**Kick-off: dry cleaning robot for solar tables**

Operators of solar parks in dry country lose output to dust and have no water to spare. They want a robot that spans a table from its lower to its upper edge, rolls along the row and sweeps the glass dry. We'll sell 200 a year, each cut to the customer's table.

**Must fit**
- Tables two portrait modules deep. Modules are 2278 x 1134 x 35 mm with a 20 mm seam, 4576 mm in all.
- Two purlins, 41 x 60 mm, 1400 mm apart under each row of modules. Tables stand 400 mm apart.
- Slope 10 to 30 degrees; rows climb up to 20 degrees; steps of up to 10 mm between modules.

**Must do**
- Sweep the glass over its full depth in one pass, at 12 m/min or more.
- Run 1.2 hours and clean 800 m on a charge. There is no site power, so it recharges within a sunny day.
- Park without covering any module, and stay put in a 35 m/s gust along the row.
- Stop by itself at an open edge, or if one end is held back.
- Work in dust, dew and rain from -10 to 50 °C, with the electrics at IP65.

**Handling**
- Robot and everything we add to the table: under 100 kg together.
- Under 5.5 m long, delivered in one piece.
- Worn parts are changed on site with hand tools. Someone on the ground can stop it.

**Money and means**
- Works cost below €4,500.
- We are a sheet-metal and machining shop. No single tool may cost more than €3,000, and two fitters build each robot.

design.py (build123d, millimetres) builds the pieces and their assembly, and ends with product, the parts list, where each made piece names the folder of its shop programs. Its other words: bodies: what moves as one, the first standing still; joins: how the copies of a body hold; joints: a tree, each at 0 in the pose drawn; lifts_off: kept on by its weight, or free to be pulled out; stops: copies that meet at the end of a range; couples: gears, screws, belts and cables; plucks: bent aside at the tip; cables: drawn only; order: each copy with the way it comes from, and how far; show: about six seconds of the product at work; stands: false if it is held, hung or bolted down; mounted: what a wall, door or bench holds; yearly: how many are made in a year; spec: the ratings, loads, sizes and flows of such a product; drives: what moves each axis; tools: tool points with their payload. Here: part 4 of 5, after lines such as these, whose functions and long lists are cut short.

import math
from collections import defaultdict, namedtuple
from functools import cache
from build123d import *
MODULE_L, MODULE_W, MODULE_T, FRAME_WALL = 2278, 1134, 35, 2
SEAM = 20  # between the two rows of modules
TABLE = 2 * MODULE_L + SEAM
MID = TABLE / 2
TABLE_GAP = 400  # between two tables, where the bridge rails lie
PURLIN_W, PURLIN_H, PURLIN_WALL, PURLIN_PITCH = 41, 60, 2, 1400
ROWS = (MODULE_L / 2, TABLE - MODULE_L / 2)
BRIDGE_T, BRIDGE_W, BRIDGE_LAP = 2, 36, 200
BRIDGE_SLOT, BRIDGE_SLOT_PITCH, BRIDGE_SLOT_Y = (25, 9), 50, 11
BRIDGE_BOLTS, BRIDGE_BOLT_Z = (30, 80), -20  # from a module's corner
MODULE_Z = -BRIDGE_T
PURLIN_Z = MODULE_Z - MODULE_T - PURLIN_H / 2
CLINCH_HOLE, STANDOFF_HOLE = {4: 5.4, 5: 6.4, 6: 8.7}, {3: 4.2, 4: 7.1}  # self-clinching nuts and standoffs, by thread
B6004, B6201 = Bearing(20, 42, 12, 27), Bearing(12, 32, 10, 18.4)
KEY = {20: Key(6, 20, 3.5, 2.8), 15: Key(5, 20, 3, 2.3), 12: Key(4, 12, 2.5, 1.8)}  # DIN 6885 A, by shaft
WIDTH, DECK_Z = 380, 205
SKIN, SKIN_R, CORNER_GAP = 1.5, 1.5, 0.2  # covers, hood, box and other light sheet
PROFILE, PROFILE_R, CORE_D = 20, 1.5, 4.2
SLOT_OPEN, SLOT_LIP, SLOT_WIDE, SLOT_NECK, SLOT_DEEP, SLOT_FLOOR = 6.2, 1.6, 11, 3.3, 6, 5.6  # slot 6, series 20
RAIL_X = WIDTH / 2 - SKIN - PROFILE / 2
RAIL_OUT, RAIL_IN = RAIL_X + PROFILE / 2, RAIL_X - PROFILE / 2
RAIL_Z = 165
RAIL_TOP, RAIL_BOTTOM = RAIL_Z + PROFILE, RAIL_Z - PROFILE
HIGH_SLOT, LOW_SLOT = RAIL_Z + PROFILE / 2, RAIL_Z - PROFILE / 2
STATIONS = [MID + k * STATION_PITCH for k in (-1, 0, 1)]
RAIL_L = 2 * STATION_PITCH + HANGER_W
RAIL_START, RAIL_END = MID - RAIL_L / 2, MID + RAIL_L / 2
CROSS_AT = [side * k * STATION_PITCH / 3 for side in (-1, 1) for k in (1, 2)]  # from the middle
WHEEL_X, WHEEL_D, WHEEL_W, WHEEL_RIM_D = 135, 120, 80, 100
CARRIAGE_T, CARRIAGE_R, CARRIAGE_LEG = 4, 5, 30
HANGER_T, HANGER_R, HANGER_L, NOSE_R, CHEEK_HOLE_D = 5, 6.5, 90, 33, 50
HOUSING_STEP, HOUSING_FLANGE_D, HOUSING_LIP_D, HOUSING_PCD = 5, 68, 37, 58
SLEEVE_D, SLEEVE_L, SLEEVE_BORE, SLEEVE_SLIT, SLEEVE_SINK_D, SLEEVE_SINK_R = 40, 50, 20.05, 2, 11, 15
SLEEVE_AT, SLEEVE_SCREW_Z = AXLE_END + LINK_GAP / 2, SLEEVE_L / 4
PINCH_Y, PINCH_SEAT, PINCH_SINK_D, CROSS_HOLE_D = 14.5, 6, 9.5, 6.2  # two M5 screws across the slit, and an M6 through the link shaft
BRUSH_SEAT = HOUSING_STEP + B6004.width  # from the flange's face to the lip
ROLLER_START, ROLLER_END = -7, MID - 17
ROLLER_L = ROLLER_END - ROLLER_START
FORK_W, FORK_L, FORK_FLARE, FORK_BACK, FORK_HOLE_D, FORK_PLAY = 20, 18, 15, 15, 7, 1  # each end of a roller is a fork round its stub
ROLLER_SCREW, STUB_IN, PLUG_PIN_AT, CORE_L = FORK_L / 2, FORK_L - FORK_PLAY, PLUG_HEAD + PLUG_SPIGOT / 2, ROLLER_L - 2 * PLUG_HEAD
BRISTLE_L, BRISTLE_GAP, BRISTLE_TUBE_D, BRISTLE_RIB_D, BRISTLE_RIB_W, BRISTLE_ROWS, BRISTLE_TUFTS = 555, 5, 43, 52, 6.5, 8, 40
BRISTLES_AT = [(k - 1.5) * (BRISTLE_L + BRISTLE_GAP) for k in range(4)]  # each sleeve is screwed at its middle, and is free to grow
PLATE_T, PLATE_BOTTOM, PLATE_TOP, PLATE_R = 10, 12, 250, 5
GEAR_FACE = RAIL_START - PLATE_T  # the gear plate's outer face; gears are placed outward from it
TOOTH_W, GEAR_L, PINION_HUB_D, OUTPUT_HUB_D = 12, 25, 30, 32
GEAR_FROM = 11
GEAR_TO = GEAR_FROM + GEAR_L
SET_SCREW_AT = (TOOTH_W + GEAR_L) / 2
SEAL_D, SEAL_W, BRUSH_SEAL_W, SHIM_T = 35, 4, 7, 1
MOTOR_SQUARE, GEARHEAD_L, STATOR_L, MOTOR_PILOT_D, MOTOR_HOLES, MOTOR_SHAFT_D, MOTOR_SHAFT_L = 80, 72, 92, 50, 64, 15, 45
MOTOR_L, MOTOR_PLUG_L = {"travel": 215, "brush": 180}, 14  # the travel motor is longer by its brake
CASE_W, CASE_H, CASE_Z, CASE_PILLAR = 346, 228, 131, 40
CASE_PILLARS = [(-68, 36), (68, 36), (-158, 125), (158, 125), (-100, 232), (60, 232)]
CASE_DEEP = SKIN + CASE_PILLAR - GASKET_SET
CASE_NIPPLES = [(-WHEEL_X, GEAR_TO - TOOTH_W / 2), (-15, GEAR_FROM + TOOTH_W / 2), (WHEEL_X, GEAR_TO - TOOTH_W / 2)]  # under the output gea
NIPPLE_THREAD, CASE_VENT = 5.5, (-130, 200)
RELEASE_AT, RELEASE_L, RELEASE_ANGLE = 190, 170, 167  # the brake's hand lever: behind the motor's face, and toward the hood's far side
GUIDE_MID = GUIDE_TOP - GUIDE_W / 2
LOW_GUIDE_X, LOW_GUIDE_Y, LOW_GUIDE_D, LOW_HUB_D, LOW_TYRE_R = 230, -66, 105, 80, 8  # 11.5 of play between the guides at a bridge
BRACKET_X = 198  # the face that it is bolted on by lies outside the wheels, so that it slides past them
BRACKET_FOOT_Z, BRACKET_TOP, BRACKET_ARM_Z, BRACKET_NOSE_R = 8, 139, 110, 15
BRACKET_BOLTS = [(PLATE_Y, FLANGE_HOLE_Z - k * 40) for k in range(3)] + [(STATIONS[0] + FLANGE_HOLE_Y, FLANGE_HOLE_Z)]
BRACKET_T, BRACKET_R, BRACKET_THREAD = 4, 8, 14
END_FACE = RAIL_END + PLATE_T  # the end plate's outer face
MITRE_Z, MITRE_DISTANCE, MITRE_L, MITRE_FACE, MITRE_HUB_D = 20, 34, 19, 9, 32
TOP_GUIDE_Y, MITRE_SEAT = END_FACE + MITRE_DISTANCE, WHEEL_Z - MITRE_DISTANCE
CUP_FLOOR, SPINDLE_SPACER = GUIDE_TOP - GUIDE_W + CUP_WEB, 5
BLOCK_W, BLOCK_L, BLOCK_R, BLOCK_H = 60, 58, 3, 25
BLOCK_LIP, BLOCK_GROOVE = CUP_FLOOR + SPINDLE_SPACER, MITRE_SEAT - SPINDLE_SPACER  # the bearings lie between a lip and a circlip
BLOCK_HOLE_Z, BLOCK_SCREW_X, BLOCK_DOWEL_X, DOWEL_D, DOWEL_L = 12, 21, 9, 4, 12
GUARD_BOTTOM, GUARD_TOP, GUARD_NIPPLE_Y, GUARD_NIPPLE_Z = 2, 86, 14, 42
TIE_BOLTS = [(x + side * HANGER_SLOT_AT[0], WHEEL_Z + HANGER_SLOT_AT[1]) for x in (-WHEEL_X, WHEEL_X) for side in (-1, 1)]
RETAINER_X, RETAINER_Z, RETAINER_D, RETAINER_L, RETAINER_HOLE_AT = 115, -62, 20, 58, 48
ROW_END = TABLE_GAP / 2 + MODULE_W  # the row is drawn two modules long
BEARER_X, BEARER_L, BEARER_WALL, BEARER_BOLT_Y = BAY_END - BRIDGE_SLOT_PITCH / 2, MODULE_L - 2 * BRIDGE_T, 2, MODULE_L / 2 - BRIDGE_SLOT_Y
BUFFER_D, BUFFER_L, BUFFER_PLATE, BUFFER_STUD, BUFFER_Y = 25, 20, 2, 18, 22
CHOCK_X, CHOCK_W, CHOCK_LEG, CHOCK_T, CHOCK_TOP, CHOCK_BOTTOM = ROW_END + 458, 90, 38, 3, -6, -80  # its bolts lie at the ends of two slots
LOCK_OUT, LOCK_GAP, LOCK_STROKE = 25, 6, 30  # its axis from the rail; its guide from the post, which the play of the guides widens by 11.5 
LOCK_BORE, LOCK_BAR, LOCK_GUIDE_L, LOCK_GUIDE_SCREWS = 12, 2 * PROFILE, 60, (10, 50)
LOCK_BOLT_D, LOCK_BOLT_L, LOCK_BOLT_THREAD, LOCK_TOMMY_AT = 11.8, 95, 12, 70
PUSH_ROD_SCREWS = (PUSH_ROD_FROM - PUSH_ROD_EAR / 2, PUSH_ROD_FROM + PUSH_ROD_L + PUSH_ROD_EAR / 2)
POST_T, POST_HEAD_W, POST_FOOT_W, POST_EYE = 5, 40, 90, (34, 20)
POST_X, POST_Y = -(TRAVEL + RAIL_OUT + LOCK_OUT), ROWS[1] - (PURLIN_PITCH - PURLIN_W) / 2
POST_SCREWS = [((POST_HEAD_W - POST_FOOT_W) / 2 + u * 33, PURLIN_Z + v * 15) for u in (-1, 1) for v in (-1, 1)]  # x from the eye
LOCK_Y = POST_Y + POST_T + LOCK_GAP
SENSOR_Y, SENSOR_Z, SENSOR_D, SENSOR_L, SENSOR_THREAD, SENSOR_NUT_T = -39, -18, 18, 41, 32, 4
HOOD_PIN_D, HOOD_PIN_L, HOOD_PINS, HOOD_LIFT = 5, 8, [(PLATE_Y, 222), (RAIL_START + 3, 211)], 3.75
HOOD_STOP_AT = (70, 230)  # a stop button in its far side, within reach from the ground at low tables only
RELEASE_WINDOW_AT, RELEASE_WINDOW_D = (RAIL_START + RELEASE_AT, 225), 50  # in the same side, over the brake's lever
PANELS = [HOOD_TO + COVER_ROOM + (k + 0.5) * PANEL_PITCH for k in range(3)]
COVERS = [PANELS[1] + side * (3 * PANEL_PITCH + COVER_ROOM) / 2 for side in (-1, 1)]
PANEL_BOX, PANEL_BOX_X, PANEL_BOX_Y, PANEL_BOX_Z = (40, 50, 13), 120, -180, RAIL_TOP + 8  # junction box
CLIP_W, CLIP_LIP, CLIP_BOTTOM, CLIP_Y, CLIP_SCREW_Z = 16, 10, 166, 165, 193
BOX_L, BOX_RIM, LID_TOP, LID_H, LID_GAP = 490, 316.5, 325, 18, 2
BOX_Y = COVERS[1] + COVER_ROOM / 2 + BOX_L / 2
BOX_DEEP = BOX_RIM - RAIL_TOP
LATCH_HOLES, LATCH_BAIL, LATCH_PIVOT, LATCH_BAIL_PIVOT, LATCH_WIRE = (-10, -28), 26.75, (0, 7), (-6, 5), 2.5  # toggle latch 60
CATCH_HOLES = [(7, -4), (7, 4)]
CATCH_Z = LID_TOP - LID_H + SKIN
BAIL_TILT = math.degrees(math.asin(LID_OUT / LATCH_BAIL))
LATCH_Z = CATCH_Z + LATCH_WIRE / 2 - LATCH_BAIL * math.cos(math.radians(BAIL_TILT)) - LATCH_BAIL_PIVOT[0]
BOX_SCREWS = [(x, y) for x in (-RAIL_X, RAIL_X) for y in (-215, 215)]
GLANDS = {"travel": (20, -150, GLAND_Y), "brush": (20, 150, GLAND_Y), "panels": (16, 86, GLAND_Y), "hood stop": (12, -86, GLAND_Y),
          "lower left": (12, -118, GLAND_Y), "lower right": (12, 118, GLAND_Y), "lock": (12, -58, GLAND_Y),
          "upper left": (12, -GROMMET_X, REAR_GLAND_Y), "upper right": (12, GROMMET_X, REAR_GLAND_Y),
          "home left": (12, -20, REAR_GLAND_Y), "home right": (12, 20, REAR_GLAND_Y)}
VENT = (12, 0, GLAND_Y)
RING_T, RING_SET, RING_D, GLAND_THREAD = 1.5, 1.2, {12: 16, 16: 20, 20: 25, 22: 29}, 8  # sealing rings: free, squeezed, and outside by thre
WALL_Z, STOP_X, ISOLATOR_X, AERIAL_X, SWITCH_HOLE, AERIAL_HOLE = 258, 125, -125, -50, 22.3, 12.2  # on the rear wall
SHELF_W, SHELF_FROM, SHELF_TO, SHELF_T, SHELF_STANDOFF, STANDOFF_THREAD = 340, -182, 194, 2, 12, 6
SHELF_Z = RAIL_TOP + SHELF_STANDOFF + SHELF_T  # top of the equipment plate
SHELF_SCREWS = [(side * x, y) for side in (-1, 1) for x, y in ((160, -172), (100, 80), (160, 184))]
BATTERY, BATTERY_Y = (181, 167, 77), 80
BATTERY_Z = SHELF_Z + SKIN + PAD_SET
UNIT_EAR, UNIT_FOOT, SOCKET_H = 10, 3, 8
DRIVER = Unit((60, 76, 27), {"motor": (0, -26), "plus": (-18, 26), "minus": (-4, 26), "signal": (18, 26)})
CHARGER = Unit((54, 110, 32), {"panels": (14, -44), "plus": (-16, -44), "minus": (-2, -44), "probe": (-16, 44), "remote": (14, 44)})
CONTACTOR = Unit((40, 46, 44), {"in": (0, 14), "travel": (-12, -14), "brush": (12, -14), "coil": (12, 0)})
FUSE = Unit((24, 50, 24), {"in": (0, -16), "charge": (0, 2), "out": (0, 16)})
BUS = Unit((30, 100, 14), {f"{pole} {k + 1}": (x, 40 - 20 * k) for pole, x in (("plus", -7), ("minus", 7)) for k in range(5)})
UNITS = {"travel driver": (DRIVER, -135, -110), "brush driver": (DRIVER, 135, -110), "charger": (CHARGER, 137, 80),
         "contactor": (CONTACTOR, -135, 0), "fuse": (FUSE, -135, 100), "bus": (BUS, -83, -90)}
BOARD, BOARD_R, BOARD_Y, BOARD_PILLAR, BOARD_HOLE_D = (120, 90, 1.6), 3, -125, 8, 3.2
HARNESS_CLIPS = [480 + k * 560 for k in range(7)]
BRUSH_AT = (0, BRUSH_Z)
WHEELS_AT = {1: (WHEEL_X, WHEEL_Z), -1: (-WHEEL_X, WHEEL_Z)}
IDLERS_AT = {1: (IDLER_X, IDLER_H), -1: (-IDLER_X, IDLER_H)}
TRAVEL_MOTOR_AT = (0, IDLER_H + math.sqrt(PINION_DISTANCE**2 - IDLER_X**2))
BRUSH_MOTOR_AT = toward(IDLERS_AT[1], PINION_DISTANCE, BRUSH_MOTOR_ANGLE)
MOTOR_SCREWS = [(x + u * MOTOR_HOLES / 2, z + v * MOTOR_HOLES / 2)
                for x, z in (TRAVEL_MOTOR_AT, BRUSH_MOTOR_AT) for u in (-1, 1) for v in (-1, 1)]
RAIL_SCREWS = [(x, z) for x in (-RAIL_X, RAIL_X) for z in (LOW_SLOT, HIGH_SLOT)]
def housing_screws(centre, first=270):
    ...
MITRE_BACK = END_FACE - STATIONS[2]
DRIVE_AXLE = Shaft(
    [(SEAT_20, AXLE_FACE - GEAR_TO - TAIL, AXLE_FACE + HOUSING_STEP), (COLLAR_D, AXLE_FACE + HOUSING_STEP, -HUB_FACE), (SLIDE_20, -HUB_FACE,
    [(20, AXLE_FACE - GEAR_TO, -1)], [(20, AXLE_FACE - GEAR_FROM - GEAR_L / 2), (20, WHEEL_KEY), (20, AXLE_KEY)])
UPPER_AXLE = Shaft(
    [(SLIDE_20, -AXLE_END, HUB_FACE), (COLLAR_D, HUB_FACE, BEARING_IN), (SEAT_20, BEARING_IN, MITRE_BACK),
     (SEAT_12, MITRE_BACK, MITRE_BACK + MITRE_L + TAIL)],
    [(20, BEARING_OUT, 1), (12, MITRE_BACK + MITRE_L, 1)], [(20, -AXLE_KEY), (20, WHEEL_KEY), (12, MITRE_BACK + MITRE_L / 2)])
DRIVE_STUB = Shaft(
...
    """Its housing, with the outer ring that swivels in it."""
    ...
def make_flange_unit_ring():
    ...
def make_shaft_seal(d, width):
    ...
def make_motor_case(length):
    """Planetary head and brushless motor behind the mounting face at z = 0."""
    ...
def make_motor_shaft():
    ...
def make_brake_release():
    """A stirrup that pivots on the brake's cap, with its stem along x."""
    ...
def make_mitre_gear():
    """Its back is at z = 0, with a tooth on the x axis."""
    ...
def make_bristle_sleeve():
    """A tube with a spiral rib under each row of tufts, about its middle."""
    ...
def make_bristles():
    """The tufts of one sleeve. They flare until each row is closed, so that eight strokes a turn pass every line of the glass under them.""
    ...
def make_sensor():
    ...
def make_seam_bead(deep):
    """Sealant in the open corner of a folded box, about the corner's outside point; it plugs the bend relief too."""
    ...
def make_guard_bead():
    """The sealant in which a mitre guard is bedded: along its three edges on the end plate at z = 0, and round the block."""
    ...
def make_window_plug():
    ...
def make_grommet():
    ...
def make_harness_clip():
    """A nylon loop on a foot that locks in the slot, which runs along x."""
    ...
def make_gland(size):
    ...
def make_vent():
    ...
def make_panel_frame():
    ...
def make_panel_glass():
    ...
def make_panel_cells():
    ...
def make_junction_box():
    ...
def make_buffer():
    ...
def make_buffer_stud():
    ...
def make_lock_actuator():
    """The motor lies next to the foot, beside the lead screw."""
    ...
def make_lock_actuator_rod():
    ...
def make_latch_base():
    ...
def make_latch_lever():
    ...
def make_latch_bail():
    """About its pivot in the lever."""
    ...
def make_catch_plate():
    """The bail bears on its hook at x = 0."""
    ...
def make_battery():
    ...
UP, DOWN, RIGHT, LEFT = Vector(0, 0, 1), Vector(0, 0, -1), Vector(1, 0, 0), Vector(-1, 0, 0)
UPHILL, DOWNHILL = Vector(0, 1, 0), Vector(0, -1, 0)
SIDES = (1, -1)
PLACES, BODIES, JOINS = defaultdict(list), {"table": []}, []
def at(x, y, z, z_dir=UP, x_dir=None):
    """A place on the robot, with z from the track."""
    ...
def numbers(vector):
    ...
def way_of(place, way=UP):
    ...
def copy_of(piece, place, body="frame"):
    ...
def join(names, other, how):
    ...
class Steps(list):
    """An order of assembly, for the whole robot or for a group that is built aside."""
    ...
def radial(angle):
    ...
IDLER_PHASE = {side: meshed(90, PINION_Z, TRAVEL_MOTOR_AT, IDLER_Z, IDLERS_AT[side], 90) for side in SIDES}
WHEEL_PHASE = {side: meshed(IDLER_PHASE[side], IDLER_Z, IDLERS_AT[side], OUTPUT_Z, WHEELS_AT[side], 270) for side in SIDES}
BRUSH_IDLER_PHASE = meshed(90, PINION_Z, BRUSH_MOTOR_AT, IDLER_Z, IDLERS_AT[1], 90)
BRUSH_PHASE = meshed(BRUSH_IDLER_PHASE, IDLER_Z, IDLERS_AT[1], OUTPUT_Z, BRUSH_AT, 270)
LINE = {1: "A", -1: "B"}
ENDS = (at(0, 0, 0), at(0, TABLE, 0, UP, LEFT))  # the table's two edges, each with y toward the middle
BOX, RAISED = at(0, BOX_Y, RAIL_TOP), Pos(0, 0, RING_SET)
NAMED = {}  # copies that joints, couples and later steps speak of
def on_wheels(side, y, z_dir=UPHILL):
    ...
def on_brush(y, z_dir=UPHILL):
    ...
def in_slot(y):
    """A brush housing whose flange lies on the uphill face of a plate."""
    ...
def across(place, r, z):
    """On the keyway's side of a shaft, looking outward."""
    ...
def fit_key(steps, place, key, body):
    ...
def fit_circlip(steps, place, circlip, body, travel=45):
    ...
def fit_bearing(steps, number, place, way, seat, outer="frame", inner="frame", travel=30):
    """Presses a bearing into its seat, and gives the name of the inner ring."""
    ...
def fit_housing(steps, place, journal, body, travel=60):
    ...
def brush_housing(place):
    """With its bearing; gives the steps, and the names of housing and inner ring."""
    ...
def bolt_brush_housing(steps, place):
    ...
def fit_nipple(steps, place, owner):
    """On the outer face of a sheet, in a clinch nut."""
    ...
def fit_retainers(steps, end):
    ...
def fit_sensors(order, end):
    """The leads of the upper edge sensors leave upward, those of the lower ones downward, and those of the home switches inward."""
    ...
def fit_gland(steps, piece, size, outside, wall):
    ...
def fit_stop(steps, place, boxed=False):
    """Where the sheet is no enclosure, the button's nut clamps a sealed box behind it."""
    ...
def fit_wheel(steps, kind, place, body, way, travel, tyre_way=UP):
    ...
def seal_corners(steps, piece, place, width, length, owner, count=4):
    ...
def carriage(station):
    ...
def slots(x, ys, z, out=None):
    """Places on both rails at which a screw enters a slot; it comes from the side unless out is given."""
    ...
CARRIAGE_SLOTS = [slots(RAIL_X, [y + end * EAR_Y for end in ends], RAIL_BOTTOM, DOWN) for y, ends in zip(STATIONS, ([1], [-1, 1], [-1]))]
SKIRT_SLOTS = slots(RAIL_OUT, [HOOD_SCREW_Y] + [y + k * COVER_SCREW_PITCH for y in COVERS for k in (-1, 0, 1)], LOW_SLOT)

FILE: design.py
CLIP_YS = [y + end * CLIP_Y for y in PANELS for end in (-1, 1)]
CLIP_SLOTS = slots(RAIL_OUT, CLIP_YS, HIGH_SLOT)
BOX_SLOTS = [at(x, BOX_Y + y, RAIL_TOP, UP, UPHILL) for x, y in BOX_SCREWS]
LOCK = at(-RAIL_OUT - LOCK_OUT, LOCK_Y, RAIL_Z, UPHILL, LEFT)
GUIDE_SLOTS, PUSH_ROD_SLOTS = ([LOCK * screw.location for screw in lock_screws(-LOCK_OUT, places)] for places in (LOCK_GUIDE_SCREWS, PUSH_ROD_SCREWS))


def build_beam(order):
    rails = order.fit("Rail", [at(side * RAIL_X, MID, RAIL_Z, side * DOWNHILL, side * RIGHT) for side in SIDES], 50, Vector(0, 1, 0))
    nuts = sum(CARRIAGE_SLOTS, []) + SKIRT_SLOTS + CLIP_SLOTS + BOX_SLOTS + GUIDE_SLOTS + PUSH_ROD_SLOTS
    order.fit("Hammer nut M5", [place * Pos(0, 0, -SLOT_LIP) for place in nuts], RAIL_L, RIGHT)
    for side, rail in zip(SIDES, rails):
        join(order.fit("Harness clip", [at(side * RAIL_IN, y, LOW_SLOT, side * LEFT) for y in HARNESS_CLIPS], RAIL_L, RIGHT), rail, "clamp")
    for k, y in enumerate(CROSS_AT):  # the heads of their screws slide in under the lips of the slots
        member = Steps()
        member.fit("Cross member", [at(0, MID + y, HIGH_SLOT, RIGHT, DOWN)])
        member.fit("Button screw M5x12", slots(RAIL_IN + SLOT_LIP, [MID + y + end * PROFILE / 2 for end in (-1, 1)], HIGH_SLOT), 20)
        order.mount(f"cross member {k + 1}", member, UPHILL * math.copysign(1, y), RAIL_L / 2 - abs(y) + 30)


def mount_carriage(order, station):
    """The middle and upper carriages slide down the rails from their upper end, into the shafts."""
    way, travel = (UPHILL, RAIL_END - STATIONS[station] + 150) if station else (DOWN, 220)
    order.mount(f"carriage {station + 1}", carriage(station), way, travel)
    order.fit("Washer M5", [place * Pos(0, 0, CARRIAGE_T) for place in CARRIAGE_SLOTS[station]], 10)
    order.fit("Button screw M5x10", [place * Pos(0, 0, CARRIAGE_T + 1) for place in CARRIAGE_SLOTS[station]], 15)


def on_gear_plate(centre, out, z_dir=DOWNHILL, phase=0):
    return at(centre[0], GEAR_FACE - out, centre[1], z_dir, radial(phase))


def build_gear_case(order):
    group = Steps()
    (plate,) = group.fit("Gear plate", [at(0, GEAR_FACE, 0, DOWNHILL)])
    join(group.fit("Shaft seal", [on_gear_plate(centre, -PLATE_T) for centre in WHEELS_AT.values()], 20, DOWN), plate, "press")
    for side, piece in zip(SIDES, ("Double idler pin", "Single idler pin")):
        join(group.fit(piece, [on_gear_plate(IDLERS_AT[side], 0)], 20), plate, "press")
    group.fit("Washer M8", [on_gear_plate(centre, -PLATE_T, UPHILL) for centre in IDLERS_AT.values()], 10)
    group.fit("Cap screw M8x16", [on_gear_plate(centre, -PLATE_T - 2, UPHILL) for centre in IDLERS_AT.values()], 25)
    vent = on_gear_plate(CASE_VENT, -PLATE_T, UPHILL)
    group.fit("Sealing ring M12", [vent], 10)
    group.fit("Vent", [vent * RAISED], 15)
    for name, centre in (("Travel", TRAVEL_MOTOR_AT), ("Brush", BRUSH_MOTOR_AT)):
        parts = [copy_of(f"{name} motor", on_gear_plate(centre, -PLATE_T)),
                 copy_of(f"{name} motor shaft", on_gear_plate(centre, -PLATE_T, phase=90), f"{name.lower()} motor")]
        if name == "Travel":
            parts.append(copy_of("Brake release", on_gear_plate(centre, -PLATE_T - RELEASE_AT, phase=RELEASE_ANGLE)))
        group.put(parts, UPHILL, 60)
    group.fit("Cap screw M6x20", [on_gear_plate(screw, 0) for screw in MOTOR_SCREWS], 30)
    order.mount("gear plate", group, DOWNHILL, 260)
    order.fit("Cap screw M5x20", [on_gear_plate(screw, -RAIL_SCREW_SINK) for screw in RAIL_SCREWS], 35)

    outputs = [(WHEELS_AT[side], on_wheels(side, STATIONS[0]), DRIVE_AXLE, NAMED["axle", 0, side], f"wheels {LINE[side]}") for side in SIDES]
    for centre, _, _, journal, body in outputs:
        housing = on_gear_plate(centre, -HOUSING_STEP, phase=270)
        fit_housing(order, housing, journal, body)
        order.fit("Cap screw M4x12", [housing * Pos(x, y, 2 * HOUSING_STEP) for x, y in housing_screws((0, 0), 0)], 20)
    seat, stub_place = in_slot(RAIL_START), on_brush(ROLLER_START)
    group, housing, inner = brush_housing(seat)
    group.fit("Bore circlip 42", [seat * Pos(0, 0, B6004.width - BRUSH_SEAT)], 20)
    (stub,) = group.fit("Drive stub", [stub_place], 70, body="brush")
    join([inner], stub, "press")
    join(group.fit("Brush seal", [seat * Pos(0, 0, HOUSING_STEP) * Rot(180, 0, 0)], 40, DOWN), housing, "press")
    order.mount(housing.lower(), group, UPHILL, 160)
    bolt_brush_housing(order, seat)
    outputs.append((BRUSH_AT, stub_place, DRIVE_STUB, stub, "brush"))
    for centre, place, sizes, _, body in outputs:
        order.fit("Gear spacer", [on_gear_plate(centre, GEAR_FROM - GEAR_SPACER_L)], 45, body=body)
        fit_key(order, place, sizes.keys[0], body)

    def fit_gear(piece, centre, phase, body, teeth_first):
        place = on_gear_plate(centre, GEAR_FROM, DOWNHILL, phase) if teeth_first else on_gear_plate(centre, GEAR_TO, UPHILL, phase)
        NAMED["gear", body] = order.put([copy_of(piece, place, body)], DOWNHILL, 45)[0]
        if piece == "Pinion":
            order.fit("Set screw M5x5", [across(place, MOTOR_SHAFT_D / 2 - KEY[15].in_shaft + KEY[15].width + 5, SET_SCREW_AT)], 10, body=body)

    def fit_idler(place, body):
        idler = Steps()
        (NAMED["gear", body],) = idler.fit("Idler", [place], body=body)
        fit_bearing(idler, 6004, place, DOWN, NAMED["gear", body], outer=body)
        order.mount(body, idler, DOWNHILL, 45)

    # the brush train lies next to the plate, the travel train in front of it
    fit_gear("Output gear", BRUSH_AT, BRUSH_PHASE, "brush", True)
    fit_gear("Pinion", BRUSH_MOTOR_AT, 90, "brush motor", True)
    fit_idler(on_gear_plate(IDLERS_AT[1], GEAR_FROM + TOOTH_W, UPHILL, BRUSH_IDLER_PHASE), "brush idler")
    order.fit("Idler shim", [on_gear_plate(IDLERS_AT[1], GEAR_FROM + TOOTH_W)], 25)
    fit_gear("Pinion", TRAVEL_MOTOR_AT, 90, "travel motor", False)
    for side in SIDES:
        fit_gear("Output gear", WHEELS_AT[side], WHEEL_PHASE[side], f"wheels {LINE[side]}", False)
        fit_idler(on_gear_plate(IDLERS_AT[side], TRAVEL_IDLER_AT, DOWNHILL, IDLER_PHASE[side]), f"idler {LINE[side]}")
        fit_circlip(order, on_gear_plate(IDLERS_AT[side], 0), DOUBLE_PIN.circlips[0], "frame", 15)
    for _, place, sizes, journal, body in outputs:
        join([NAMED["gear", body]], journal, "press")
        fit_circlip(order, place, sizes.circlips[0], body, 15)
    order.fit("Case pillar", [on_gear_plate(pillar, 0) for pillar in CASE_PILLARS], 50)
    join(order.fit("Case gasket", [on_gear_plate((0, CASE_Z), 0)], 50), plate, "glue")
    case, place = Steps(), on_gear_plate((0, CASE_Z), CASE_PILLAR + SKIN, UPHILL, 180)
    (cover,) = case.fit("Gear case", [place])
    for x, out in CASE_NIPPLES:
        fit_nipple(case, at(x, GEAR_FACE - out, CASE_Z - CASE_H / 2, DOWN), cover)
    seal_corners(case, "Case seam sealant", place, CASE_W, CASE_H, cover)
    order.mount("gear case", case, DOWNHILL, 50)
    order.fit("Sealing washer M4", [on_gear_plate(pillar, CASE_PILLAR + SKIN) for pillar in CASE_PILLARS], 10)
    order.fit("Button screw M4x8", [on_gear_plate(pillar, CASE_PILLAR + SKIN + 0.8) for pillar in CASE_PILLARS], 15)


def pinch(steps, sleeve, half, body):
    """The screw across a sleeve's slit, on the axle's half or the link shaft's."""
    steps.fit("Cap screw M5x16", [across(sleeve * Pos(0, PINCH_Y), PINCH_SEAT, half * SLEEVE_SCREW_Z)], 30, body=body)


def build_span(order, half):
    """The link shafts from one carriage to the next, and that carriage. Later a link shaft drops out once its sleeves are slid back."""
    low, high, sleeves = STATIONS[half] + SLEEVE_AT, STATIONS[half + 1] - SLEEVE_AT, []
    for side in SIDES:
        body, link = f"wheels {LINE[side]}", Steps()
        (tube,) = link.fit("Link shaft", [on_wheels(side, (low + high) / 2)], body=body)
        for station, place in ((half, on_wheels(side, low)), (half + 1, on_wheels(side, high, DOWNHILL))):
            (sleeve,) = link.fit("Sleeve", [place], 35, DOWN, body)
            link.fit("Cap screw M6x35", [across(place, SLEEVE_SINK_R, SLEEVE_SCREW_Z)], 50, body=body)
            pinch(link, place, 1, body)
            join([sleeve], tube, "clamp")
            sleeves.append((sleeve, place, station, side))
        order.mount(f"link {half + 1}{LINE[side]}", link, path=[[0, 35, 0], [0, 0, -220]])
    mount_carriage(order, half + 1)
    for sleeve, place, station, side in sleeves:
        pinch(order, place, -1, f"wheels {LINE[side]}")
        join([sleeve], NAMED["axle", station, side], "clamp")


def fit_roller(order, half):
    """It goes in from below, and two screws hold it; its sleeves, which wear, slide off once their screws are out."""
    roller, way = Steps(), 1 - 2 * half  # each roller starts at its end plate
    start = on_brush(MID - way * (MID - ROLLER_START), way * UPHILL)
    ends = [start, start * Pos(0, 0, ROLLER_L) * Rot(180, 0, 0)]
    (core,) = roller.fit("Brush core", [start * Pos(0, 0, ROLLER_L / 2)], body="brush")
    plugs = roller.fit("Brush plug", ends, 35, DOWN, "brush")
    join(plugs, core, "glue")
    for end, plug in zip(ends, plugs):
        join(roller.fit("Spring pin", [across(end, 0, PLUG_PIN_AT)], 50, body="brush"), plug, "press")
    for z in BRISTLES_AT:
        place = start * Pos(0, 0, ROLLER_L / 2 + z)
        roller.put([copy_of(piece, place, "brush") for piece in ("Bristle sleeve", "Bristles")], way * UPHILL, ROLLER_L)
        roller.fit("Tapping screw", [across(place, BRISTLE_TUBE_D / 2, 0)], 65, body="brush")
    order.mount(f"roller {half + 1}", roller, path=[numbers(62 * radial(BRUSH_PHASE)), [0, 0, -200]])
    order.fit("Cap screw M6x16", [across(end, FORK_BACK, ROLLER_SCREW) for end in ends], 140, body="brush")

def upper_guide(side):
    steps, body = Steps(), f"upper guide {LINE[side]}"
    place = at(side * WHEEL_X, TOP_GUIDE_Y, 0) * Rot(0, 0, WHEEL_PHASE[side] + 180 / MITRE_Z)
    (block,) = steps.fit("Guide block", [at(side * WHEEL_X, TOP_GUIDE_Y, 0)])
    rings = [fit_bearing(steps, 6201, place * Pos(0, 0, TOP_BEARINGS[0]), UP, block, inner=body, travel=55)]
    (spindle,) = steps.fit("Upper spindle", [place], 80, body=body)
    rings += [fit_bearing(steps, 6201, place * Pos(0, 0, TOP_BEARINGS[1]), UP, block, inner=body, travel=45)]
    steps.fit("Bore circlip 32", [place * Pos(0, 0, BLOCK_GROOVE)], 35)
    steps.fit("Spindle spacer", [place * Pos(0, 0, BLOCK_GROOVE), place * Pos(0, 0, BLOCK_LIP) * Rot(180, 0, 0)], 35, body=body)
    for key in UPPER_SPINDLE.keys:
        fit_key(steps, place, key, body)
    (NAMED["mitre", body],) = steps.fit("Mitre gear", [place * Pos(0, 0, MITRE_SEAT)], 30, body=body)
    hub, _ = fit_wheel(steps, "Upper guide", place * Pos(0, 0, GUIDE_MID), body, DOWN, 35)
    join([*rings, NAMED["mitre", body], hub], spindle, "press")
    for circlip in UPPER_SPINDLE.circlips:
        fit_circlip(steps, place, circlip, body, 15)
    return steps


def build_upper_end(order):
    seat, stub_place = in_slot(END_FACE), on_brush(TABLE - ROLLER_START, DOWNHILL)
    (plate,) = order.fit("End plate", [at(0, RAIL_END, 0, DOWNHILL)], 60, DOWN)
    order.fit("Cap screw M5x25", [at(x, END_FACE, z, UPHILL) for x, z in RAIL_SCREWS], 35)
    ties = [at(x, END_FACE, z, UPHILL) for x, z in TIE_BOLTS]
    for tie, (x, _) in zip(ties, TIE_BOLTS):  # each nut goes in from the nearer edge of its cheek
        order.fit("Flange nut M6", [tie * Pos(0, 0, -PLATE_T - HANGER_T) * Rot(180, 0, 0)], 35, math.copysign(1, x * (abs(x) - WHEEL_X)) * RIGHT)
    order.fit("Washer M6", ties, 10)
    order.fit("Cap screw M6x25", [tie * Pos(0, 0, 1.6) for tie in ties], 35)
    group, housing, inner = brush_housing(seat)
    join([inner], *group.fit("End stub", [stub_place], 40, body="brush"), "press")
    fit_circlip(group, stub_place, END_STUB.circlips[0], "brush", 20)
    order.mount(housing.lower(), group, UPHILL, 60)
    bolt_brush_housing(order, seat)
    for piece, holes in (("Dowel", BLOCK_DOWELS), ("Diamond pin", BLOCK_DIAMONDS)):
        join(order.fit(piece, [at(x, END_FACE - DOWEL_L / 2, z, UPHILL) for x, z in holes], 20), plate, "press")
    for side in SIDES:
        body, place = f"wheels {LINE[side]}", on_wheels(side, STATIONS[2])
        screws = [at(x, END_FACE, z, UPHILL) for x, z in housing_screws(WHEELS_AT[side])]
        order.fit("Washer M4", screws, 10)
        order.fit("Cap screw M4x10", [screw * Pos(0, 0, 0.8) for screw in screws], 20)
        fit_key(order, place, UPPER_AXLE.keys[2], body)
        (NAMED["mitre", body],) = order.fit("Mitre gear", [place * Pos(0, 0, MITRE_BACK)], 30, body=body)
        join([NAMED["mitre", body]], NAMED["axle", 2, side], "press")
        fit_circlip(order, place, UPPER_AXLE.circlips[1], body, 15)
        order.mount(f"upper guide {LINE[side]}", upper_guide(side), UPHILL, 80)
    back = END_FACE + BLOCK_L + SKIN
    guards, middle = {}, GUARD_BOTTOM + GUARD_H / 2
    for side in SIDES:
        steps, place = Steps(), at(side * WHEEL_X, back, middle, DOWNHILL)
        (guards[side],) = steps.fit("Mitre guard", [place])
        fit_nipple(steps, place * GUARD_NIPPLE.location, guards[side])
        seal_corners(steps, "Guard seam sealant", place, GUARD_W, GUARD_H, guards[side], count=2)
        order.mount(guards[side].lower(), steps, UPHILL, 70)
    order.fit("Cap screw M6x70", [at(x, back, z, UPHILL) for x, z in BLOCK_SCREWS], 80)
    for side, guard in guards.items():
        bead = order.put([copy_of("Guard sealant", at(side * WHEEL_X, END_FACE, middle, UPHILL, LEFT))], in_place="poured")
        join(bead, guard, "glue")
        join(bead, plate, "glue")


def build_lower_guides(order):
    for side, bracket in zip(SIDES, ("Right guide bracket", "Left guide bracket")):
        steps, body, place = Steps(), f"lower guide {LINE[side]}", at(side * LOW_GUIDE_X, LOW_GUIDE_Y, 0)
        hub, _ = fit_wheel(steps, "Lower guide", place * Pos(0, 0, GUIDE_MID), body, None, 0)
        for k in (1, 0):
            fit_bearing(steps, 6201, place * Pos(0, 0, LOW_BEARINGS + k * B6201.width), DOWN, hub, outer=body)
        steps.fit("Lower spindle", [place * Rot(0, 0, 90)], 40)
        fit_circlip(steps, place, LOWER_SPINDLE.circlips[0], "frame", 15)
        steps.fit(bracket, [at(side * BRACKET_X, 0, 0)], 30)
        steps.fit("Washer M10", [place * Pos(0, 0, BRACKET_FOOT_Z + BRACKET_T)], 25)
        steps.fit("Lock nut M10", [place * Pos(0, 0, BRACKET_FOOT_Z + BRACKET_T + 2)], 25)
        order.mount(body, steps, side * RIGHT, 100)
        order.fit("Bracket spacer", [at(side * WIDTH / 2, *BRACKET_BOLTS[3], side * RIGHT, UP)], 30, RIGHT)
        bolts = [at(side * (BRACKET_X + BRACKET_T), y, z, side * RIGHT) for y, z in BRACKET_BOLTS]
        order.fit("Washer M5", bolts, 10)
        order.fit("Hex bolt M5x16", [place * Pos(0, 0, 1) for place in bolts[:3]], 25)
        order.fit("Hex bolt M5x20", [bolts[3] * Pos(0, 0, 1)], 30)


def build_lock(order):
    order.put([copy_of("Lock actuator", LOCK), copy_of("Lock actuator rod", LOCK, "lock")], LEFT, 30)
    order.fit("Button screw M5x8", [place * Pos(0, 0, UNIT_FOOT) for place in PUSH_ROD_SLOTS], 45)
    order.fit("Lock guide", [LOCK], 30, RIGHT)
    order.fit("Lock bolt", [LOCK], LOCK_BOLT_L + 5, DOWN, "lock")
    order.fit("Cap screw M5x45", [place * Pos(0, 0, LOCK_BAR) for place in GUIDE_SLOTS], 55)  # the bolt lines the guide up


def on_shelf(x, y, z=0):
    return at(x, BOX_Y + y, SHELF_Z + z)


def on_rear_wall(x):
    return at(x, BOX_Y + BOX_L / 2, WALL_Z, UPHILL)


LATCHES = [BOX * wall.location for wall in walls(WIDTH, BOX_L, LATCH_Z - RAIL_TOP)]


def build_box(order):
    steps = Steps()
    (box,) = steps.fit("Box", [BOX])
    seal_corners(steps, "Box seam sealant", BOX, WIDTH, BOX_L, box)
    join(steps.fit("Clinch standoff M4", [BOX * Pos(x, y) for x, y in SHELF_SCREWS], 15, DOWN), box, "press")
    for piece, (size, x, y) in [(f"Gland M{gland[0]}", gland) for gland in GLANDS.values()] + [("Vent", VENT)]:
        fit_gland(steps, piece, size, BOX * Pos(x, y) * Rot(180, 0, 0), SKIN)
    for place in LATCHES:
        bail = place * Pos(LATCH_BAIL_PIVOT[0], 0, LATCH_BAIL_PIVOT[1]) * Rot(0, -BAIL_TILT, 0)
        steps.put([copy_of("Latch base", place), copy_of("Latch lever", place), copy_of("Latch bail", bail)], way_of(place), 20)
        rivets = [place * Pos(x, 0, -SKIN) * Rot(180, 0, 0) for x in LATCH_HOLES]
        steps.fit("Rivet", rivets, 10)
        join(steps.put([copy_of("Rivet sealant", rivet) for rivet in rivets], in_place="poured"), box, "glue")
    order.mount("box", steps, UP, 60)
    order.fit("Sealing washer M5", [place * Pos(0, 0, SKIN) for place in BOX_SLOTS], 10)
    order.fit("Button screw M5x8", [place * Pos(0, 0, SKIN + 1) for place in BOX_SLOTS], 15)

    shelf = Steps()
    (plate,) = shelf.fit("Equipment plate", [on_shelf(0, 0)])
    join(shelf.fit("Clinch nut M4", [on_shelf(x, y, -SHELF_T) * Rot(180, 0, 0) for x, y in UNIT_SCREWS + BATTERY_SCREWS], 10), plate, "press")
    join(shelf.fit("Clinch standoff M3", [on_shelf(x, y, -SHELF_T) for x, y in BOARD_PILLARS], 15, DOWN), plate, "press")
    for piece, unit in (("Motor driver", DRIVER), ("Charger", CHARGER), ("Contactor", CONTACTOR), ("Fuse holder", FUSE), ("Bus block", BUS)):
        shelf.fit(piece, [on_shelf(x, y) for kind, x, y in UNITS.values() if kind is unit], 20)
    shelf.fit("Button screw M4x8", [on_shelf(x, y, UNIT_FOOT) for x, y in UNIT_SCREWS], 15)
    shelf.fit("Control board", [on_shelf(0, BOARD_Y, BOARD_PILLAR)], 20)
    shelf.fit("Button screw M3x6", [on_shelf(x, y, BOARD_PILLAR + BOARD[2]) for x, y in BOARD_PILLARS], 15)
    shelf.fit("Battery tray", [on_shelf(0, BATTERY_Y)], 30)
    shelf.fit("Button screw M4x6", [on_shelf(x, y, SKIN) for x, y in BATTERY_SCREWS[:4]], 15)
    order.mount("equipment", shelf, UP, 150)
    order.fit("Button screw M4x6", [on_shelf(x, y) for x, y in SHELF_SCREWS], 15)

    isolator, aerial = on_rear_wall(ISOLATOR_X), on_rear_wall(AERIAL_X)
    fit_stop(order, on_rear_wall(STOP_X))
    order.fit("Sealing ring M22", [isolator * Pos(0, 0, -SKIN) * Rot(180, 0, 0)], 10)
    order.put([copy_of(piece, isolator * RAISED.inverse()) for piece in ("Isolator", "Isolator key")], DOWNHILL, 35)
    order.fit("Switch nut", [isolator], 35)
    order.fit("Sealing ring M12", [aerial], 10)
    order.fit("Aerial", [aerial * RAISED], 20)
    order.fit("Gland nut M12", [aerial * Pos(0, 0, -SKIN - 5)], 20, DOWN)

    order.fit("Battery pad", [on_shelf(0, BATTERY_Y, SKIN)], 130)
    order.fit("Battery", [on_shelf(0, BATTERY_Y, BATTERY_Z - SHELF_Z)], 130)
    order.fit("Battery strap", [on_shelf(0, BATTERY_Y)], 130)
    order.fit("Button screw M4x6", [on_shelf(x, y, SKIN) for x, y in BATTERY_SCREWS[4:]], 15)


def build_skin(order):
    order.put([copy_of("Cover", at(0, y, DECK_Z, DOWN)) for y in COVERS], path=[[0, -30, 0], [0, 0, 150]])
    for y in PANELS:
        place = at(0, y, DECK_Z)
        frame, glass, *on_glass = order.put([copy_of("Panel frame", place), copy_of("Panel glass", place), copy_of("Panel cells", place),
                                             copy_of("Panel junction box", place * Pos(PANEL_BOX_X, PANEL_BOX_Y, -5.5))], UP, 40)
        join([frame, *on_glass], glass, "glue")
    order.fit("Panel clip", [at(side * RAIL_OUT, y, HIGH_SLOT, UP, side * RIGHT) for side in SIDES for y in CLIP_YS], 20, RIGHT)
    order.fit("Tapping screw", slots(WIDTH / 2, CLIP_YS, CLIP_SCREW_Z), 15)
    steps = Steps()
    (hood,) = steps.fit("Hood", [at(0, 0, 0)])
    join(steps.fit("Hood pin", [at(side * WIDTH / 2, y, z, side * LEFT) for side in SIDES for y, z in HOOD_PINS], 15, DOWN), hood, "press")
    fit_stop(steps, at(-WIDTH / 2, *HOOD_STOP_AT, LEFT), boxed=True)
    join(steps.fit("Window plug", [at(-WIDTH / 2, *RELEASE_WINDOW_AT, LEFT)], 15), hood, "snap")
    order.mount("hood", steps, path=[[0, 0, HOOD_LIFT], [0, -16, 0], [0, 0, 300]])  # set down, pushed uphill through the notches, and dropped
    order.fit("Hex bolt M5x6", [place * Pos(0, 0, SKIN) for place in CLIP_SLOTS + SKIRT_SLOTS], 15)

    steps = Steps()
    (lid,) = steps.fit("Lid", [at(0, BOX_Y, LID_TOP, DOWN)])
    join(steps.fit("Lid gasket", [at(0, BOX_Y, LID_TOP - SKIN, DOWN)], 25), lid, "glue")
    order.mount("lid", steps, UP, 40)
    for wall in walls(LID_W, LID_L, CATCH_Z - RAIL_TOP):
        place = BOX * wall.location
        order.put([copy_of("Catch plate", place)], path=[[0, 0, -11], numbers(40 * way_of(place))])
        order.fit("Rivet", [place * Pos(x, y, 1) for x, y in CATCH_HOLES], 10)


EDGES = [ENDS[0], at(0, MODULE_L + SEAM, 0), ENDS[1]]  # of the frames that the bridge rails lie on


def bolt_web(steps, edge, xs, wall, nut):
    """The guides roll over the domed heads of these screws."""
    bolts = [edge * Pos(x, -BRIDGE_T, BRIDGE_BOLT_Z) * Rot(90, 0, 0) for x in xs]
    steps.fit("Bridge screw", bolts, 20, body="table")
    nuts = [copy_of(nut, bolt * Pos(0, 0, -BRIDGE_T - wall) * Rot(180, 0, 0), "table") for bolt in bolts]
    steps.put(nuts, path=[numbers(30 * way_of(bolts[0], DOWN)), [0, 0, -100]])


def bolt_seam(steps, xs):
    """A flat spanner turns the nut in the open seam, while a key that hangs down under the module holds the screw."""
    nuts = [EDGES[1] * Pos(x, -BRIDGE_T, BRIDGE_BOLT_Z) * Rot(90, 0, 0) for x in xs]
    steps.put([copy_of("Flange nut M6", nut, "table") for nut in nuts], UP, 40)
    bolts = [copy_of("Bridge screw", nut * Pos(0, 0, -BRIDGE_T - FRAME_WALL) * Rot(180, 0, 0), "table") for nut in nuts]
    steps.put(bolts, path=[[0, 40, 0], [0, 0, -100]])


def bolt_from_inside(steps, nuts, grip):
    steps.fit("Cap screw M6x16", [nut * Pos(0, 0, -grip) * Rot(180, 0, 0) for nut in nuts], 60, body="table")
    steps.fit("Flange nut M6", nuts, 20, body="table")


def fit_chock(order, end, side):
    steps, way = Steps(), side * (1 - 2 * end)  # toward the bay, along that edge's own x
    place = ENDS[end] * Pos(way * CHOCK_X, 0)
    seat = place * Plane((-way * CHOCK_W / 2, BUFFER_Y, RETAINER_Z), z_dir=way * LEFT).location
    (chock,) = steps.fit("Chock", [place], body="table")
    NAMED["buffer", end, side], _ = steps.put([copy_of(piece, seat, "table") for piece in ("Buffer", "Buffer stud")], way_of(seat), 25)
    steps.fit("Flange nut M6", [seat * Pos(0, 0, -CHOCK_T) * Rot(180, 0, 0)], 20, body="table")
    order.mount(chock.lower(), steps, DOWN, 60)
    bolt_web(order, place, [k * BRIDGE_SLOT_PITCH / 2 for k in SIDES], CHOCK_T, "Flange nut M6")


def lay_table(order):
    """All modules lie before the rails of the bridge and the bays are bolted on."""
    steps = Steps()
    for side in SIDES:
        for y in ROWS:
            ys, module = [y + end * PURLIN_PITCH / 2 for end in (-1, 1)], at(side * (TABLE_GAP + MODULE_W) / 2, y, MODULE_Z, UP, side * RIGHT)
            purlins = steps.fit("Purlin", [at(0, line, PURLIN_Z, UP, side * RIGHT) for line in ys], 100, DOWN, "table")
            frame, _, _ = steps.put([copy_of(f"Module {part}", module, "table") for part in ("frame", "glass", "cells")], UP, 100)
            for purlin in purlins:
                join([frame], purlin, "rests")  # on site the modules are clamped down
            steps.fit("Bearer", [at(side * BEARER_X, y, MODULE_Z - MODULE_T / 2, UPHILL, UP)], 60, RIGHT, "table")
            seats = [at(side * BEARER_X, line, MODULE_Z - MODULE_T) for line in ys]  # the nuts go in by the purlins' open ends
            steps.fit("Flange nut M6", [seat * Pos(0, 0, -PURLIN_WALL) * Rot(180, 0, 0) for seat in seats], 40, side * RIGHT, "table")
            steps.fit("Cap screw M6x16", [seat * Pos(0, 0, BEARER_WALL) for seat in seats], 55, body="table")
    for x in (0, *[side * (ROW_END + TABLE_GAP / 2) for side in SIDES]):
        steps.fit("Bridge rail", [Pos(x, 0) * edge for edge in EDGES], 60, body="table")
    laps = [side * x for side in SIDES for bolt in BRIDGE_BOLTS for x in (TABLE_GAP / 2 + bolt, ROW_END - bolt)]
    bolt_seam(steps, laps)
    for end, edge in enumerate(ENDS):
        bolt_web(steps, edge, laps, FRAME_WALL, "Lock nut M6")
        for side in SIDES:
            fit_chock(steps, end, side)
    nuts = [edge * Pos(side * BEARER_X, BRIDGE_SLOT_Y) for edge in EDGES for side in SIDES]
    bolt_from_inside(steps, nuts, BRIDGE_T + BEARER_WALL)
    steps.fit("Lock post", [at(POST_X, POST_Y, 0, DOWNHILL)], 30, DOWN, "table")
    bolt_from_inside(steps, [at(POST_X + x, POST_Y + POST_T, z, UPHILL) for x, z in POST_SCREWS], POST_T + PURLIN_WALL)
    order.mount("table", steps, DOWN, 300)


ORDER = Steps()
build_beam(ORDER)
mount_carriage(ORDER, 0)
build_gear_case(ORDER)
build_span(ORDER, 0)
build_span(ORDER, 1)
build_upper_end(ORDER)
fit_roller(ORDER, 0)
fit_roller(ORDER, 1)
build_lower_guides(ORDER)
fit_sensors(ORDER, 0)
fit_sensors(ORDER, 1)
build_box(ORDER)
build_lock(ORDER)
build_skin(ORDER)
lay_table(ORDER)
fit_retainers(ORDER, 0)
fit_retainers(ORDER, 1)

if __name__ == "__main__":
    assembly = Compound(children=[
        *[place * make_rail() for place in PLACES["Rail"]],  # Rail
        *[place * make_cross_member() for place in PLACES["Cross member"]],  # Cross member
        *[place * make_end_carriage_plate() for place in PLACES["End carriage plate"]],  # End carriage plate
        *[place * make_middle_carriage_plate() for place in PLACES["Middle carriage plate"]],  # Middle carriage plate
        *[place * make_hanger() for place in PLACES["Hanger"]],  # Hanger
        *[place * make_bearing_housing() for place in PLACES["Bearing housing"]],  # Bearing housing
        *[place * make_wheel_hub() for place in PLACES["Wheel hub"]],  # Wheel hub
        *[place * make_wheel_tyre() for place in PLACES["Wheel tyre"]],  # Wheel tyre
        *[place * make_gear_spacer() for place in PLACES["Gear spacer"]],  # Gear spacer
        *[place * make_drive_axle() for place in PLACES["Drive axle"]],  # Drive axle
        *[place * make_middle_axle() for place in PLACES["Middle axle"]],  # Middle axle
        *[place * make_upper_axle() for place in PLACES["Upper axle"]],  # Upper axle
        *[place * make_sleeve() for place in PLACES["Sleeve"]],  # Sleeve
        *[place * make_link_shaft() for place in PLACES["Link shaft"]],  # Link shaft
        *[place * make_brush_core() for place in PLACES["Brush core"]],  # Brush core
        *[place * make_brush_plug() for place in PLACES["Brush plug"]],  # Brush plug
        *[place * make_drive_stub() for place in PLACES["Drive stub"]],  # Drive stub
        *[place * make_middle_stub() for place in PLACES["Middle stub"]],  # Middle stub
        *[place * make_end_stub() for place in PLACES["End stub"]],  # End stub
        *[place * make_brush_stand() for place in PLACES["Brush stand"]],  # Brush stand
        *[place * make_brush_housing() for place in PLACES["Brush housing"]],  # Brush housing
        *[place * make_gear_plate() for place in PLACES["Gear plate"]],  # Gear plate
        *[place * make_pinion() for place in PLACES["Pinion"]],  # Pinion
        *[place * make_output_gear() for place in PLACES["Output gear"]],  # Output gear
        *[place * make_idler() for place in PLACES["Idler"]],  # Idler
        *[place * make_double_idler_pin() for place in PLACES["Double idler pin"]],  # Double idler pin
        *[place * make_single_idler_pin() for place in PLACES["Single idler pin"]],  # Single idler pin
        *[place * make_gear_case() for place in PLACES["Gear case"]],  # Gear case
        *[place * make_case_gasket() for place in PLACES["Case gasket"]],  # Case gasket
        *[place * make_right_guide_bracket() for place in PLACES["Right guide bracket"]],  # Right guide bracket
        *[place * make_left_guide_bracket() for place in PLACES["Left guide bracket"]],  # Left guide bracket
        *[place * make_lower_guide_hub() for place in PLACES["Lower guide hub"]],  # Lower guide hub
        *[place * make_lower_guide_tyre() for place in PLACES["Lower guide tyre"]],  # Lower guide tyre
        *[place * make_lower_spindle() for place in PLACES["Lower spindle"]],  # Lower spindle
        *[place * make_upper_guide_hub() for place in PLACES["Upper guide hub"]],  # Upper guide hub
        *[place * make_upper_guide_tyre() for place in PLACES["Upper guide tyre"]],  # Upper guide tyre
        *[place * make_upper_spindle() for place in PLACES["Upper spindle"]],  # Upper spindle
        *[place * make_guide_block() for place in PLACES["Guide block"]],  # Guide block
        *[place * make_mitre_guard() for place in PLACES["Mitre guard"]],  # Mitre guard
        *[place * make_end_plate() for place in PLACES["End plate"]],  # End plate
        *[place * make_retainer() for place in PLACES["Retainer"]],  # Retainer
        *[place * make_sensor_holder() for place in PLACES["Sensor holder"]],  # Sensor holder
        *[place * make_upper_sensor_holder() for place in PLACES["Upper sensor holder"]],  # Upper sensor holder
        *[place * make_lock_guide() for place in PLACES["Lock guide"]],  # Lock guide
        *[place * make_lock_bolt() for place in PLACES["Lock bolt"]],  # Lock bolt
        *[place * make_hood() for place in PLACES["Hood"]],  # Hood
        *[place * make_cover() for place in PLACES["Cover"]],  # Cover
        *[place * make_panel_clip() for place in PLACES["Panel clip"]],  # Panel clip
        *[place * make_box() for place in PLACES["Box"]],  # Box
        *[place * make_lid() for place in PLACES["Lid"]],  # Lid
        *[place * make_lid_gasket() for place in PLACES["Lid gasket"]],  # Lid gasket
        *[place * make_equipment_plate() for place in PLACES["Equipment plate"]],  # Equipment plate
        *[place * make_battery_tray() for place in PLACES["Battery tray"]],  # Battery tray
        *[place * make_battery_pad() for place in PLACES["Battery pad"]],  # Battery pad
        *[place * make_battery_strap() for place in PLACES["Battery strap"]],  # Battery strap
        *[place * make_control_board() for place in PLACES["Control board"]],  # Control board

        *[place * make_bridge_rail() for place in PLACES["Bridge rail"]],  # Bridge rail
        *[place * make_bearer() for place in PLACES["Bearer"]],  # Bearer
        *[place * make_chock() for place in PLACES["Chock"]],  # Chock
        *[place * make_lock_post() for place in PLACES["Lock post"]],  # Lock post
        *[place * make_buffer() for place in PLACES["Buffer"]],  # Buffer
        *[place * make_buffer_stud() for place in PLACES["Buffer stud"]],  # Buffer stud
        *[place * make_lock_actuator() for place in PLACES["Lock actuator"]],  # Lock actuator
        *[place * make_lock_actuator_rod() for place in PLACES["Lock actuator rod"]],  # Lock actuator rod
        *[place * make_motor_case(MOTOR_L["travel"]) for place in PLACES["Travel motor"]],  # Travel motor
        *[place * make_motor_shaft() for place in PLACES["Travel motor shaft"]],  # Travel motor shaft
        *[place * make_brake_release() for place in PLACES["Brake release"]],  # Brake release
        *[place * make_motor_case(MOTOR_L["brush"]) for place in PLACES["Brush motor"]],  # Brush motor
        *[place * make_motor_shaft() for place in PLACES["Brush motor shaft"]],  # Brush motor shaft
        *[place * make_mitre_gear() for place in PLACES["Mitre gear"]],  # Mitre gear
        *[place * make_bristle_sleeve() for place in PLACES["Bristle sleeve"]],  # Bristle sleeve
        *[place * make_bristles() for place in PLACES["Bristles"]],  # Bristles
        *[place * make_flange_unit() for place in PLACES["Flange unit"]],  # Flange unit
        *[place * make_flange_unit_ring() for place in PLACES["Flange unit ring"]],  # Flange unit ring
        *[place * make_outer_ring(B6004) for place in PLACES["Outer ring 6004"]],  # Outer ring 6004
        *[place * make_inner_ring(B6004) for place in PLACES["Inner ring 6004"]],  # Inner ring 6004
        *[place * make_outer_ring(B6201) for place in PLACES["Outer ring 6201"]],  # Outer ring 6201
        *[place * make_inner_ring(B6201) for place in PLACES["Inner ring 6201"]],  # Inner ring 6201
        *[place * make_shaft_seal(SEAL_D, SEAL_W) for place in PLACES["Shaft seal"]],  # Shaft seal
        *[place * make_shaft_seal(B6004.outside, BRUSH_SEAL_W) for place in PLACES["Brush seal"]],  # Brush seal
        *[place * make_key(20) for place in PLACES["Key 6"]],  # Key 6
        *[place * make_key(12) for place in PLACES["Key 4"]],  # Key 4
        *[place * make_circlip(20) for place in PLACES["Circlip 20"]],  # Circlip 20
        *[place * make_circlip(12) for place in PLACES["Circlip 12"]],  # Circlip 12
        *[place * make_bore_circlip(42) for place in PLACES["Bore circlip 42"]],  # Bore circlip 42
        *[place * make_bore_circlip(32) for place in PLACES["Bore circlip 32"]],  # Bore circlip 32
        *[place * make_washer(18, 12.1, SPINDLE_SPACER) for place in PLACES["Spindle spacer"]],  # Spindle spacer
        *[place * make_washer(28, 20, SHIM_T) for place in PLACES["Idler shim"]],  # Idler shim
        *[place * make_washer(10, 5.3, BRACKET_X - WIDTH / 2) for place in PLACES["Bracket spacer"]],  # Bracket spacer
        *[place * make_dowel() for place in PLACES["Dowel"]],  # Dowel
        *[place * make_diamond_pin() for place in PLACES["Diamond pin"]],  # Diamond pin
        *[place * make_spring_pin() for place in PLACES["Spring pin"]],  # Spring pin
        *[place * make_clinch_stud(HOOD_PIN_D, HOOD_PIN_L) for place in PLACES["Hood pin"]],  # Hood pin
        *[place * make_clinch_stud(8, 25) for place in PLACES["Clinch stud M8"]],  # Clinch stud M8
        *[place * make_grease_nipple() for place in PLACES["Grease nipple"]],  # Grease nipple
        *[place * make_cap_screw(4, 10) for place in PLACES["Cap screw M4x10"]],  # Cap screw M4x10
        *[place * make_cap_screw(4, 12) for place in PLACES["Cap screw M4x12"]],  # Cap screw M4x12
        *[place * make_cap_screw(5, 16) for place in PLACES["Cap screw M5x16"]],  # Cap screw M5x16
        *[place * make_cap_screw(5, 20) for place in PLACES["Cap screw M5x20"]],  # Cap screw M5x20
        *[place * make_cap_screw(5, 25) for place in PLACES["Cap screw M5x25"]],  # Cap screw M5x25
        *[place * make_cap_screw(5, 45) for place in PLACES["Cap screw M5x45"]],  # Cap screw M5x45
        *[place * make_cap_screw(6, 16) for place in PLACES["Cap screw M6x16"]],  # Cap screw M6x16
        *[place * make_cap_screw(6, 20) for place in PLACES["Cap screw M6x20"]],  # Cap screw M6x20
        *[place * make_cap_screw(6, 25) for place in PLACES["Cap screw M6x25"]],  # Cap screw M6x25
        *[place * make_cap_screw(6, 35) for place in PLACES["Cap screw M6x35"]],  # Cap screw M6x35
        *[place * make_cap_screw(6, 70) for place in PLACES["Cap screw M6x70"]],  # Cap screw M6x70
        *[place * make_cap_screw(8, 16) for place in PLACES["Cap screw M8x16"]],  # Cap screw M8x16
        *[place * make_cap_screw(8, 25) for place in PLACES["Cap screw M8x25"]],  # Cap screw M8x25
        *[place * make_button_screw(3, 6) for place in PLACES["Button screw M3x6"]],  # Button screw M3x6
        *[place * make_button_screw(4, 6) for place in PLACES["Button screw M4x6"]],  # Button screw M4x6
        *[place * make_button_screw(4, 8) for place in PLACES["Button screw M4x8"]],  # Button screw M4x8
        *[place * make_button_screw(5, 8) for place in PLACES["Button screw M5x8"]],  # Button screw M5x8
        *[place * make_button_screw(5, 10) for place in PLACES["Button screw M5x10"]],  # Button screw M5x10
        *[place * make_button_screw(5, 12) for place in PLACES["Button screw M5x12"]],  # Button screw M5x12
        *[place * make_button_screw(6, 12) for place in PLACES["Bridge screw"]],  # Bridge screw
        *[place * make_hex_bolt(6) for place in PLACES["Hex bolt M5x6"]],  # Hex bolt M5x6
        *[place * make_hex_bolt(16) for place in PLACES["Hex bolt M5x16"]],  # Hex bolt M5x16
        *[place * make_hex_bolt(20) for place in PLACES["Hex bolt M5x20"]],  # Hex bolt M5x20
        *[place * make_tapping_screw() for place in PLACES["Tapping screw"]],  # Tapping screw
        *[place * make_set_screw() for place in PLACES["Set screw M5x5"]],  # Set screw M5x5
        *[place * make_flange_nut() for place in PLACES["Flange nut M6"]],  # Flange nut M6
        *[place * make_lock_nut(6) for place in PLACES["Lock nut M6"]],  # Lock nut M6
        *[place * make_lock_nut(8) for place in PLACES["Lock nut M8"]],  # Lock nut M8
        *[place * make_lock_nut(10) for place in PLACES["Lock nut M10"]],  # Lock nut M10
        *[place * make_washer(9, 4.3, 0.8) for place in PLACES["Washer M4"]],  # Washer M4
        *[place * make_washer(10, 5.3, 1) for place in PLACES["Washer M5"]],  # Washer M5
        *[place * make_washer(12, 6.4, 1.6) for place in PLACES["Washer M6"]],  # Washer M6
        *[place * make_washer(20, 10.5, 2) for place in PLACES["Washer M10"]],  # Washer M10
        *[place * make_washer(20, 8.4, 2) for place in PLACES["Washer M8"]],  # Washer M8
        *[place * make_washer(9, 4, 0.8) for place in PLACES["Sealing washer M4"]],  # Sealing washer M4
        *[place * make_washer(10, 5, 1) for place in PLACES["Sealing washer M5"]],  # Sealing washer M5
        *[place * make_washer(RING_D[12], 12, RING_T) for place in PLACES["Sealing ring M12"]],  # Sealing ring M12
        *[place * make_washer(RING_D[16], 16, RING_T) for place in PLACES["Sealing ring M16"]],  # Sealing ring M16
        *[place * make_washer(RING_D[20], 20, RING_T) for place in PLACES["Sealing ring M20"]],  # Sealing ring M20
        *[place * make_washer(RING_D[22], 22, RING_T) for place in PLACES["Sealing ring M22"]],  # Sealing ring M22
        *[place * make_seam_bead(BOX_DEEP) for place in PLACES["Box seam sealant"]],  # Box seam sealant
        *[place * make_rivet_sealant() for place in PLACES["Rivet sealant"]],  # Rivet sealant
        *[place * make_seam_bead(CASE_DEEP) for place in PLACES["Case seam sealant"]],  # Case seam sealant
        *[place * make_seam_bead(GUARD_DEEP) for place in PLACES["Guard seam sealant"]],  # Guard seam sealant
        *[place * make_guard_bead() for place in PLACES["Guard sealant"]],  # Guard sealant
        *[place * make_clinch_nut(4) for place in PLACES["Clinch nut M4"]],  # Clinch nut M4
        *[place * make_clinch_nut(5) for place in PLACES["Clinch nut M5"]],  # Clinch nut M5
        *[place * make_clinch_nut(6) for place in PLACES["Clinch nut M6"]],  # Clinch nut M6
        *[place * make_washer(STANDOFF_HOLE[3], 3, SHELF_T + BOARD_PILLAR) for place in PLACES["Clinch standoff M3"]],  # Clinch standoff M3
        *[place * make_blind_standoff() for place in PLACES["Clinch standoff M4"]],  # Clinch standoff M4
        *[place * make_rivet() for place in PLACES["Rivet"]],  # Rivet
        *[place * make_hammer_nut() for place in PLACES["Hammer nut M5"]],  # Hammer nut M5
        *[place * make_case_pillar() for place in PLACES["Case pillar"]],  # Case pillar
        *[place * make_harness_clip() for place in PLACES["Harness clip"]],  # Harness clip
        *[place * make_grommet() for place in PLACES["Grommet"]],  # Grommet
        *[place * make_window_plug() for place in PLACES["Window plug"]],  # Window plug
        *[place * make_gland(20) for place in PLACES["Gland M20"]],  # Gland M20
        *[place * make_gland(16) for place in PLACES["Gland M16"]],  # Gland M16
        *[place * make_gland(12) for place in PLACES["Gland M12"]],  # Gland M12
        *[place * make_vent() for place in PLACES["Vent"]],  # Vent
        *[place * make_thin_nut(20, 26, 5) for place in PLACES["Gland nut M20"]],  # Gland nut M20
        *[place * make_thin_nut(16, 22, 5) for place in PLACES["Gland nut M16"]],  # Gland nut M16
        *[place * make_thin_nut(12, 18, 5) for place in PLACES["Gland nut M12"]],  # Gland nut M12
        *[place * make_sensor() for place in PLACES["Edge sensor"]],  # Edge sensor
        *[place * make_thin_nut(SENSOR_D, 24, SENSOR_NUT_T) for place in PLACES["Sensor nut"]],  # Sensor nut
        *[place * make_panel_frame() for place in PLACES["Panel frame"]],  # Panel frame
        *[place * make_panel_glass() for place in PLACES["Panel glass"]],  # Panel glass
        *[place * make_panel_cells() for place in PLACES["Panel cells"]],  # Panel cells
        *[place * make_junction_box() for place in PLACES["Panel junction box"]],  # Panel junction box
        *[place * make_latch_base() for place in PLACES["Latch base"]],  # Latch base
        *[place * make_latch_lever() for place in PLACES["Latch lever"]],  # Latch lever
        *[place * make_latch_bail() for place in PLACES["Latch bail"]],  # Latch bail
        *[place * make_catch_plate() for place in PLACES["Catch plate"]],  # Catch plate
        *[place * make_battery() for place in PLACES["Battery"]],  # Battery
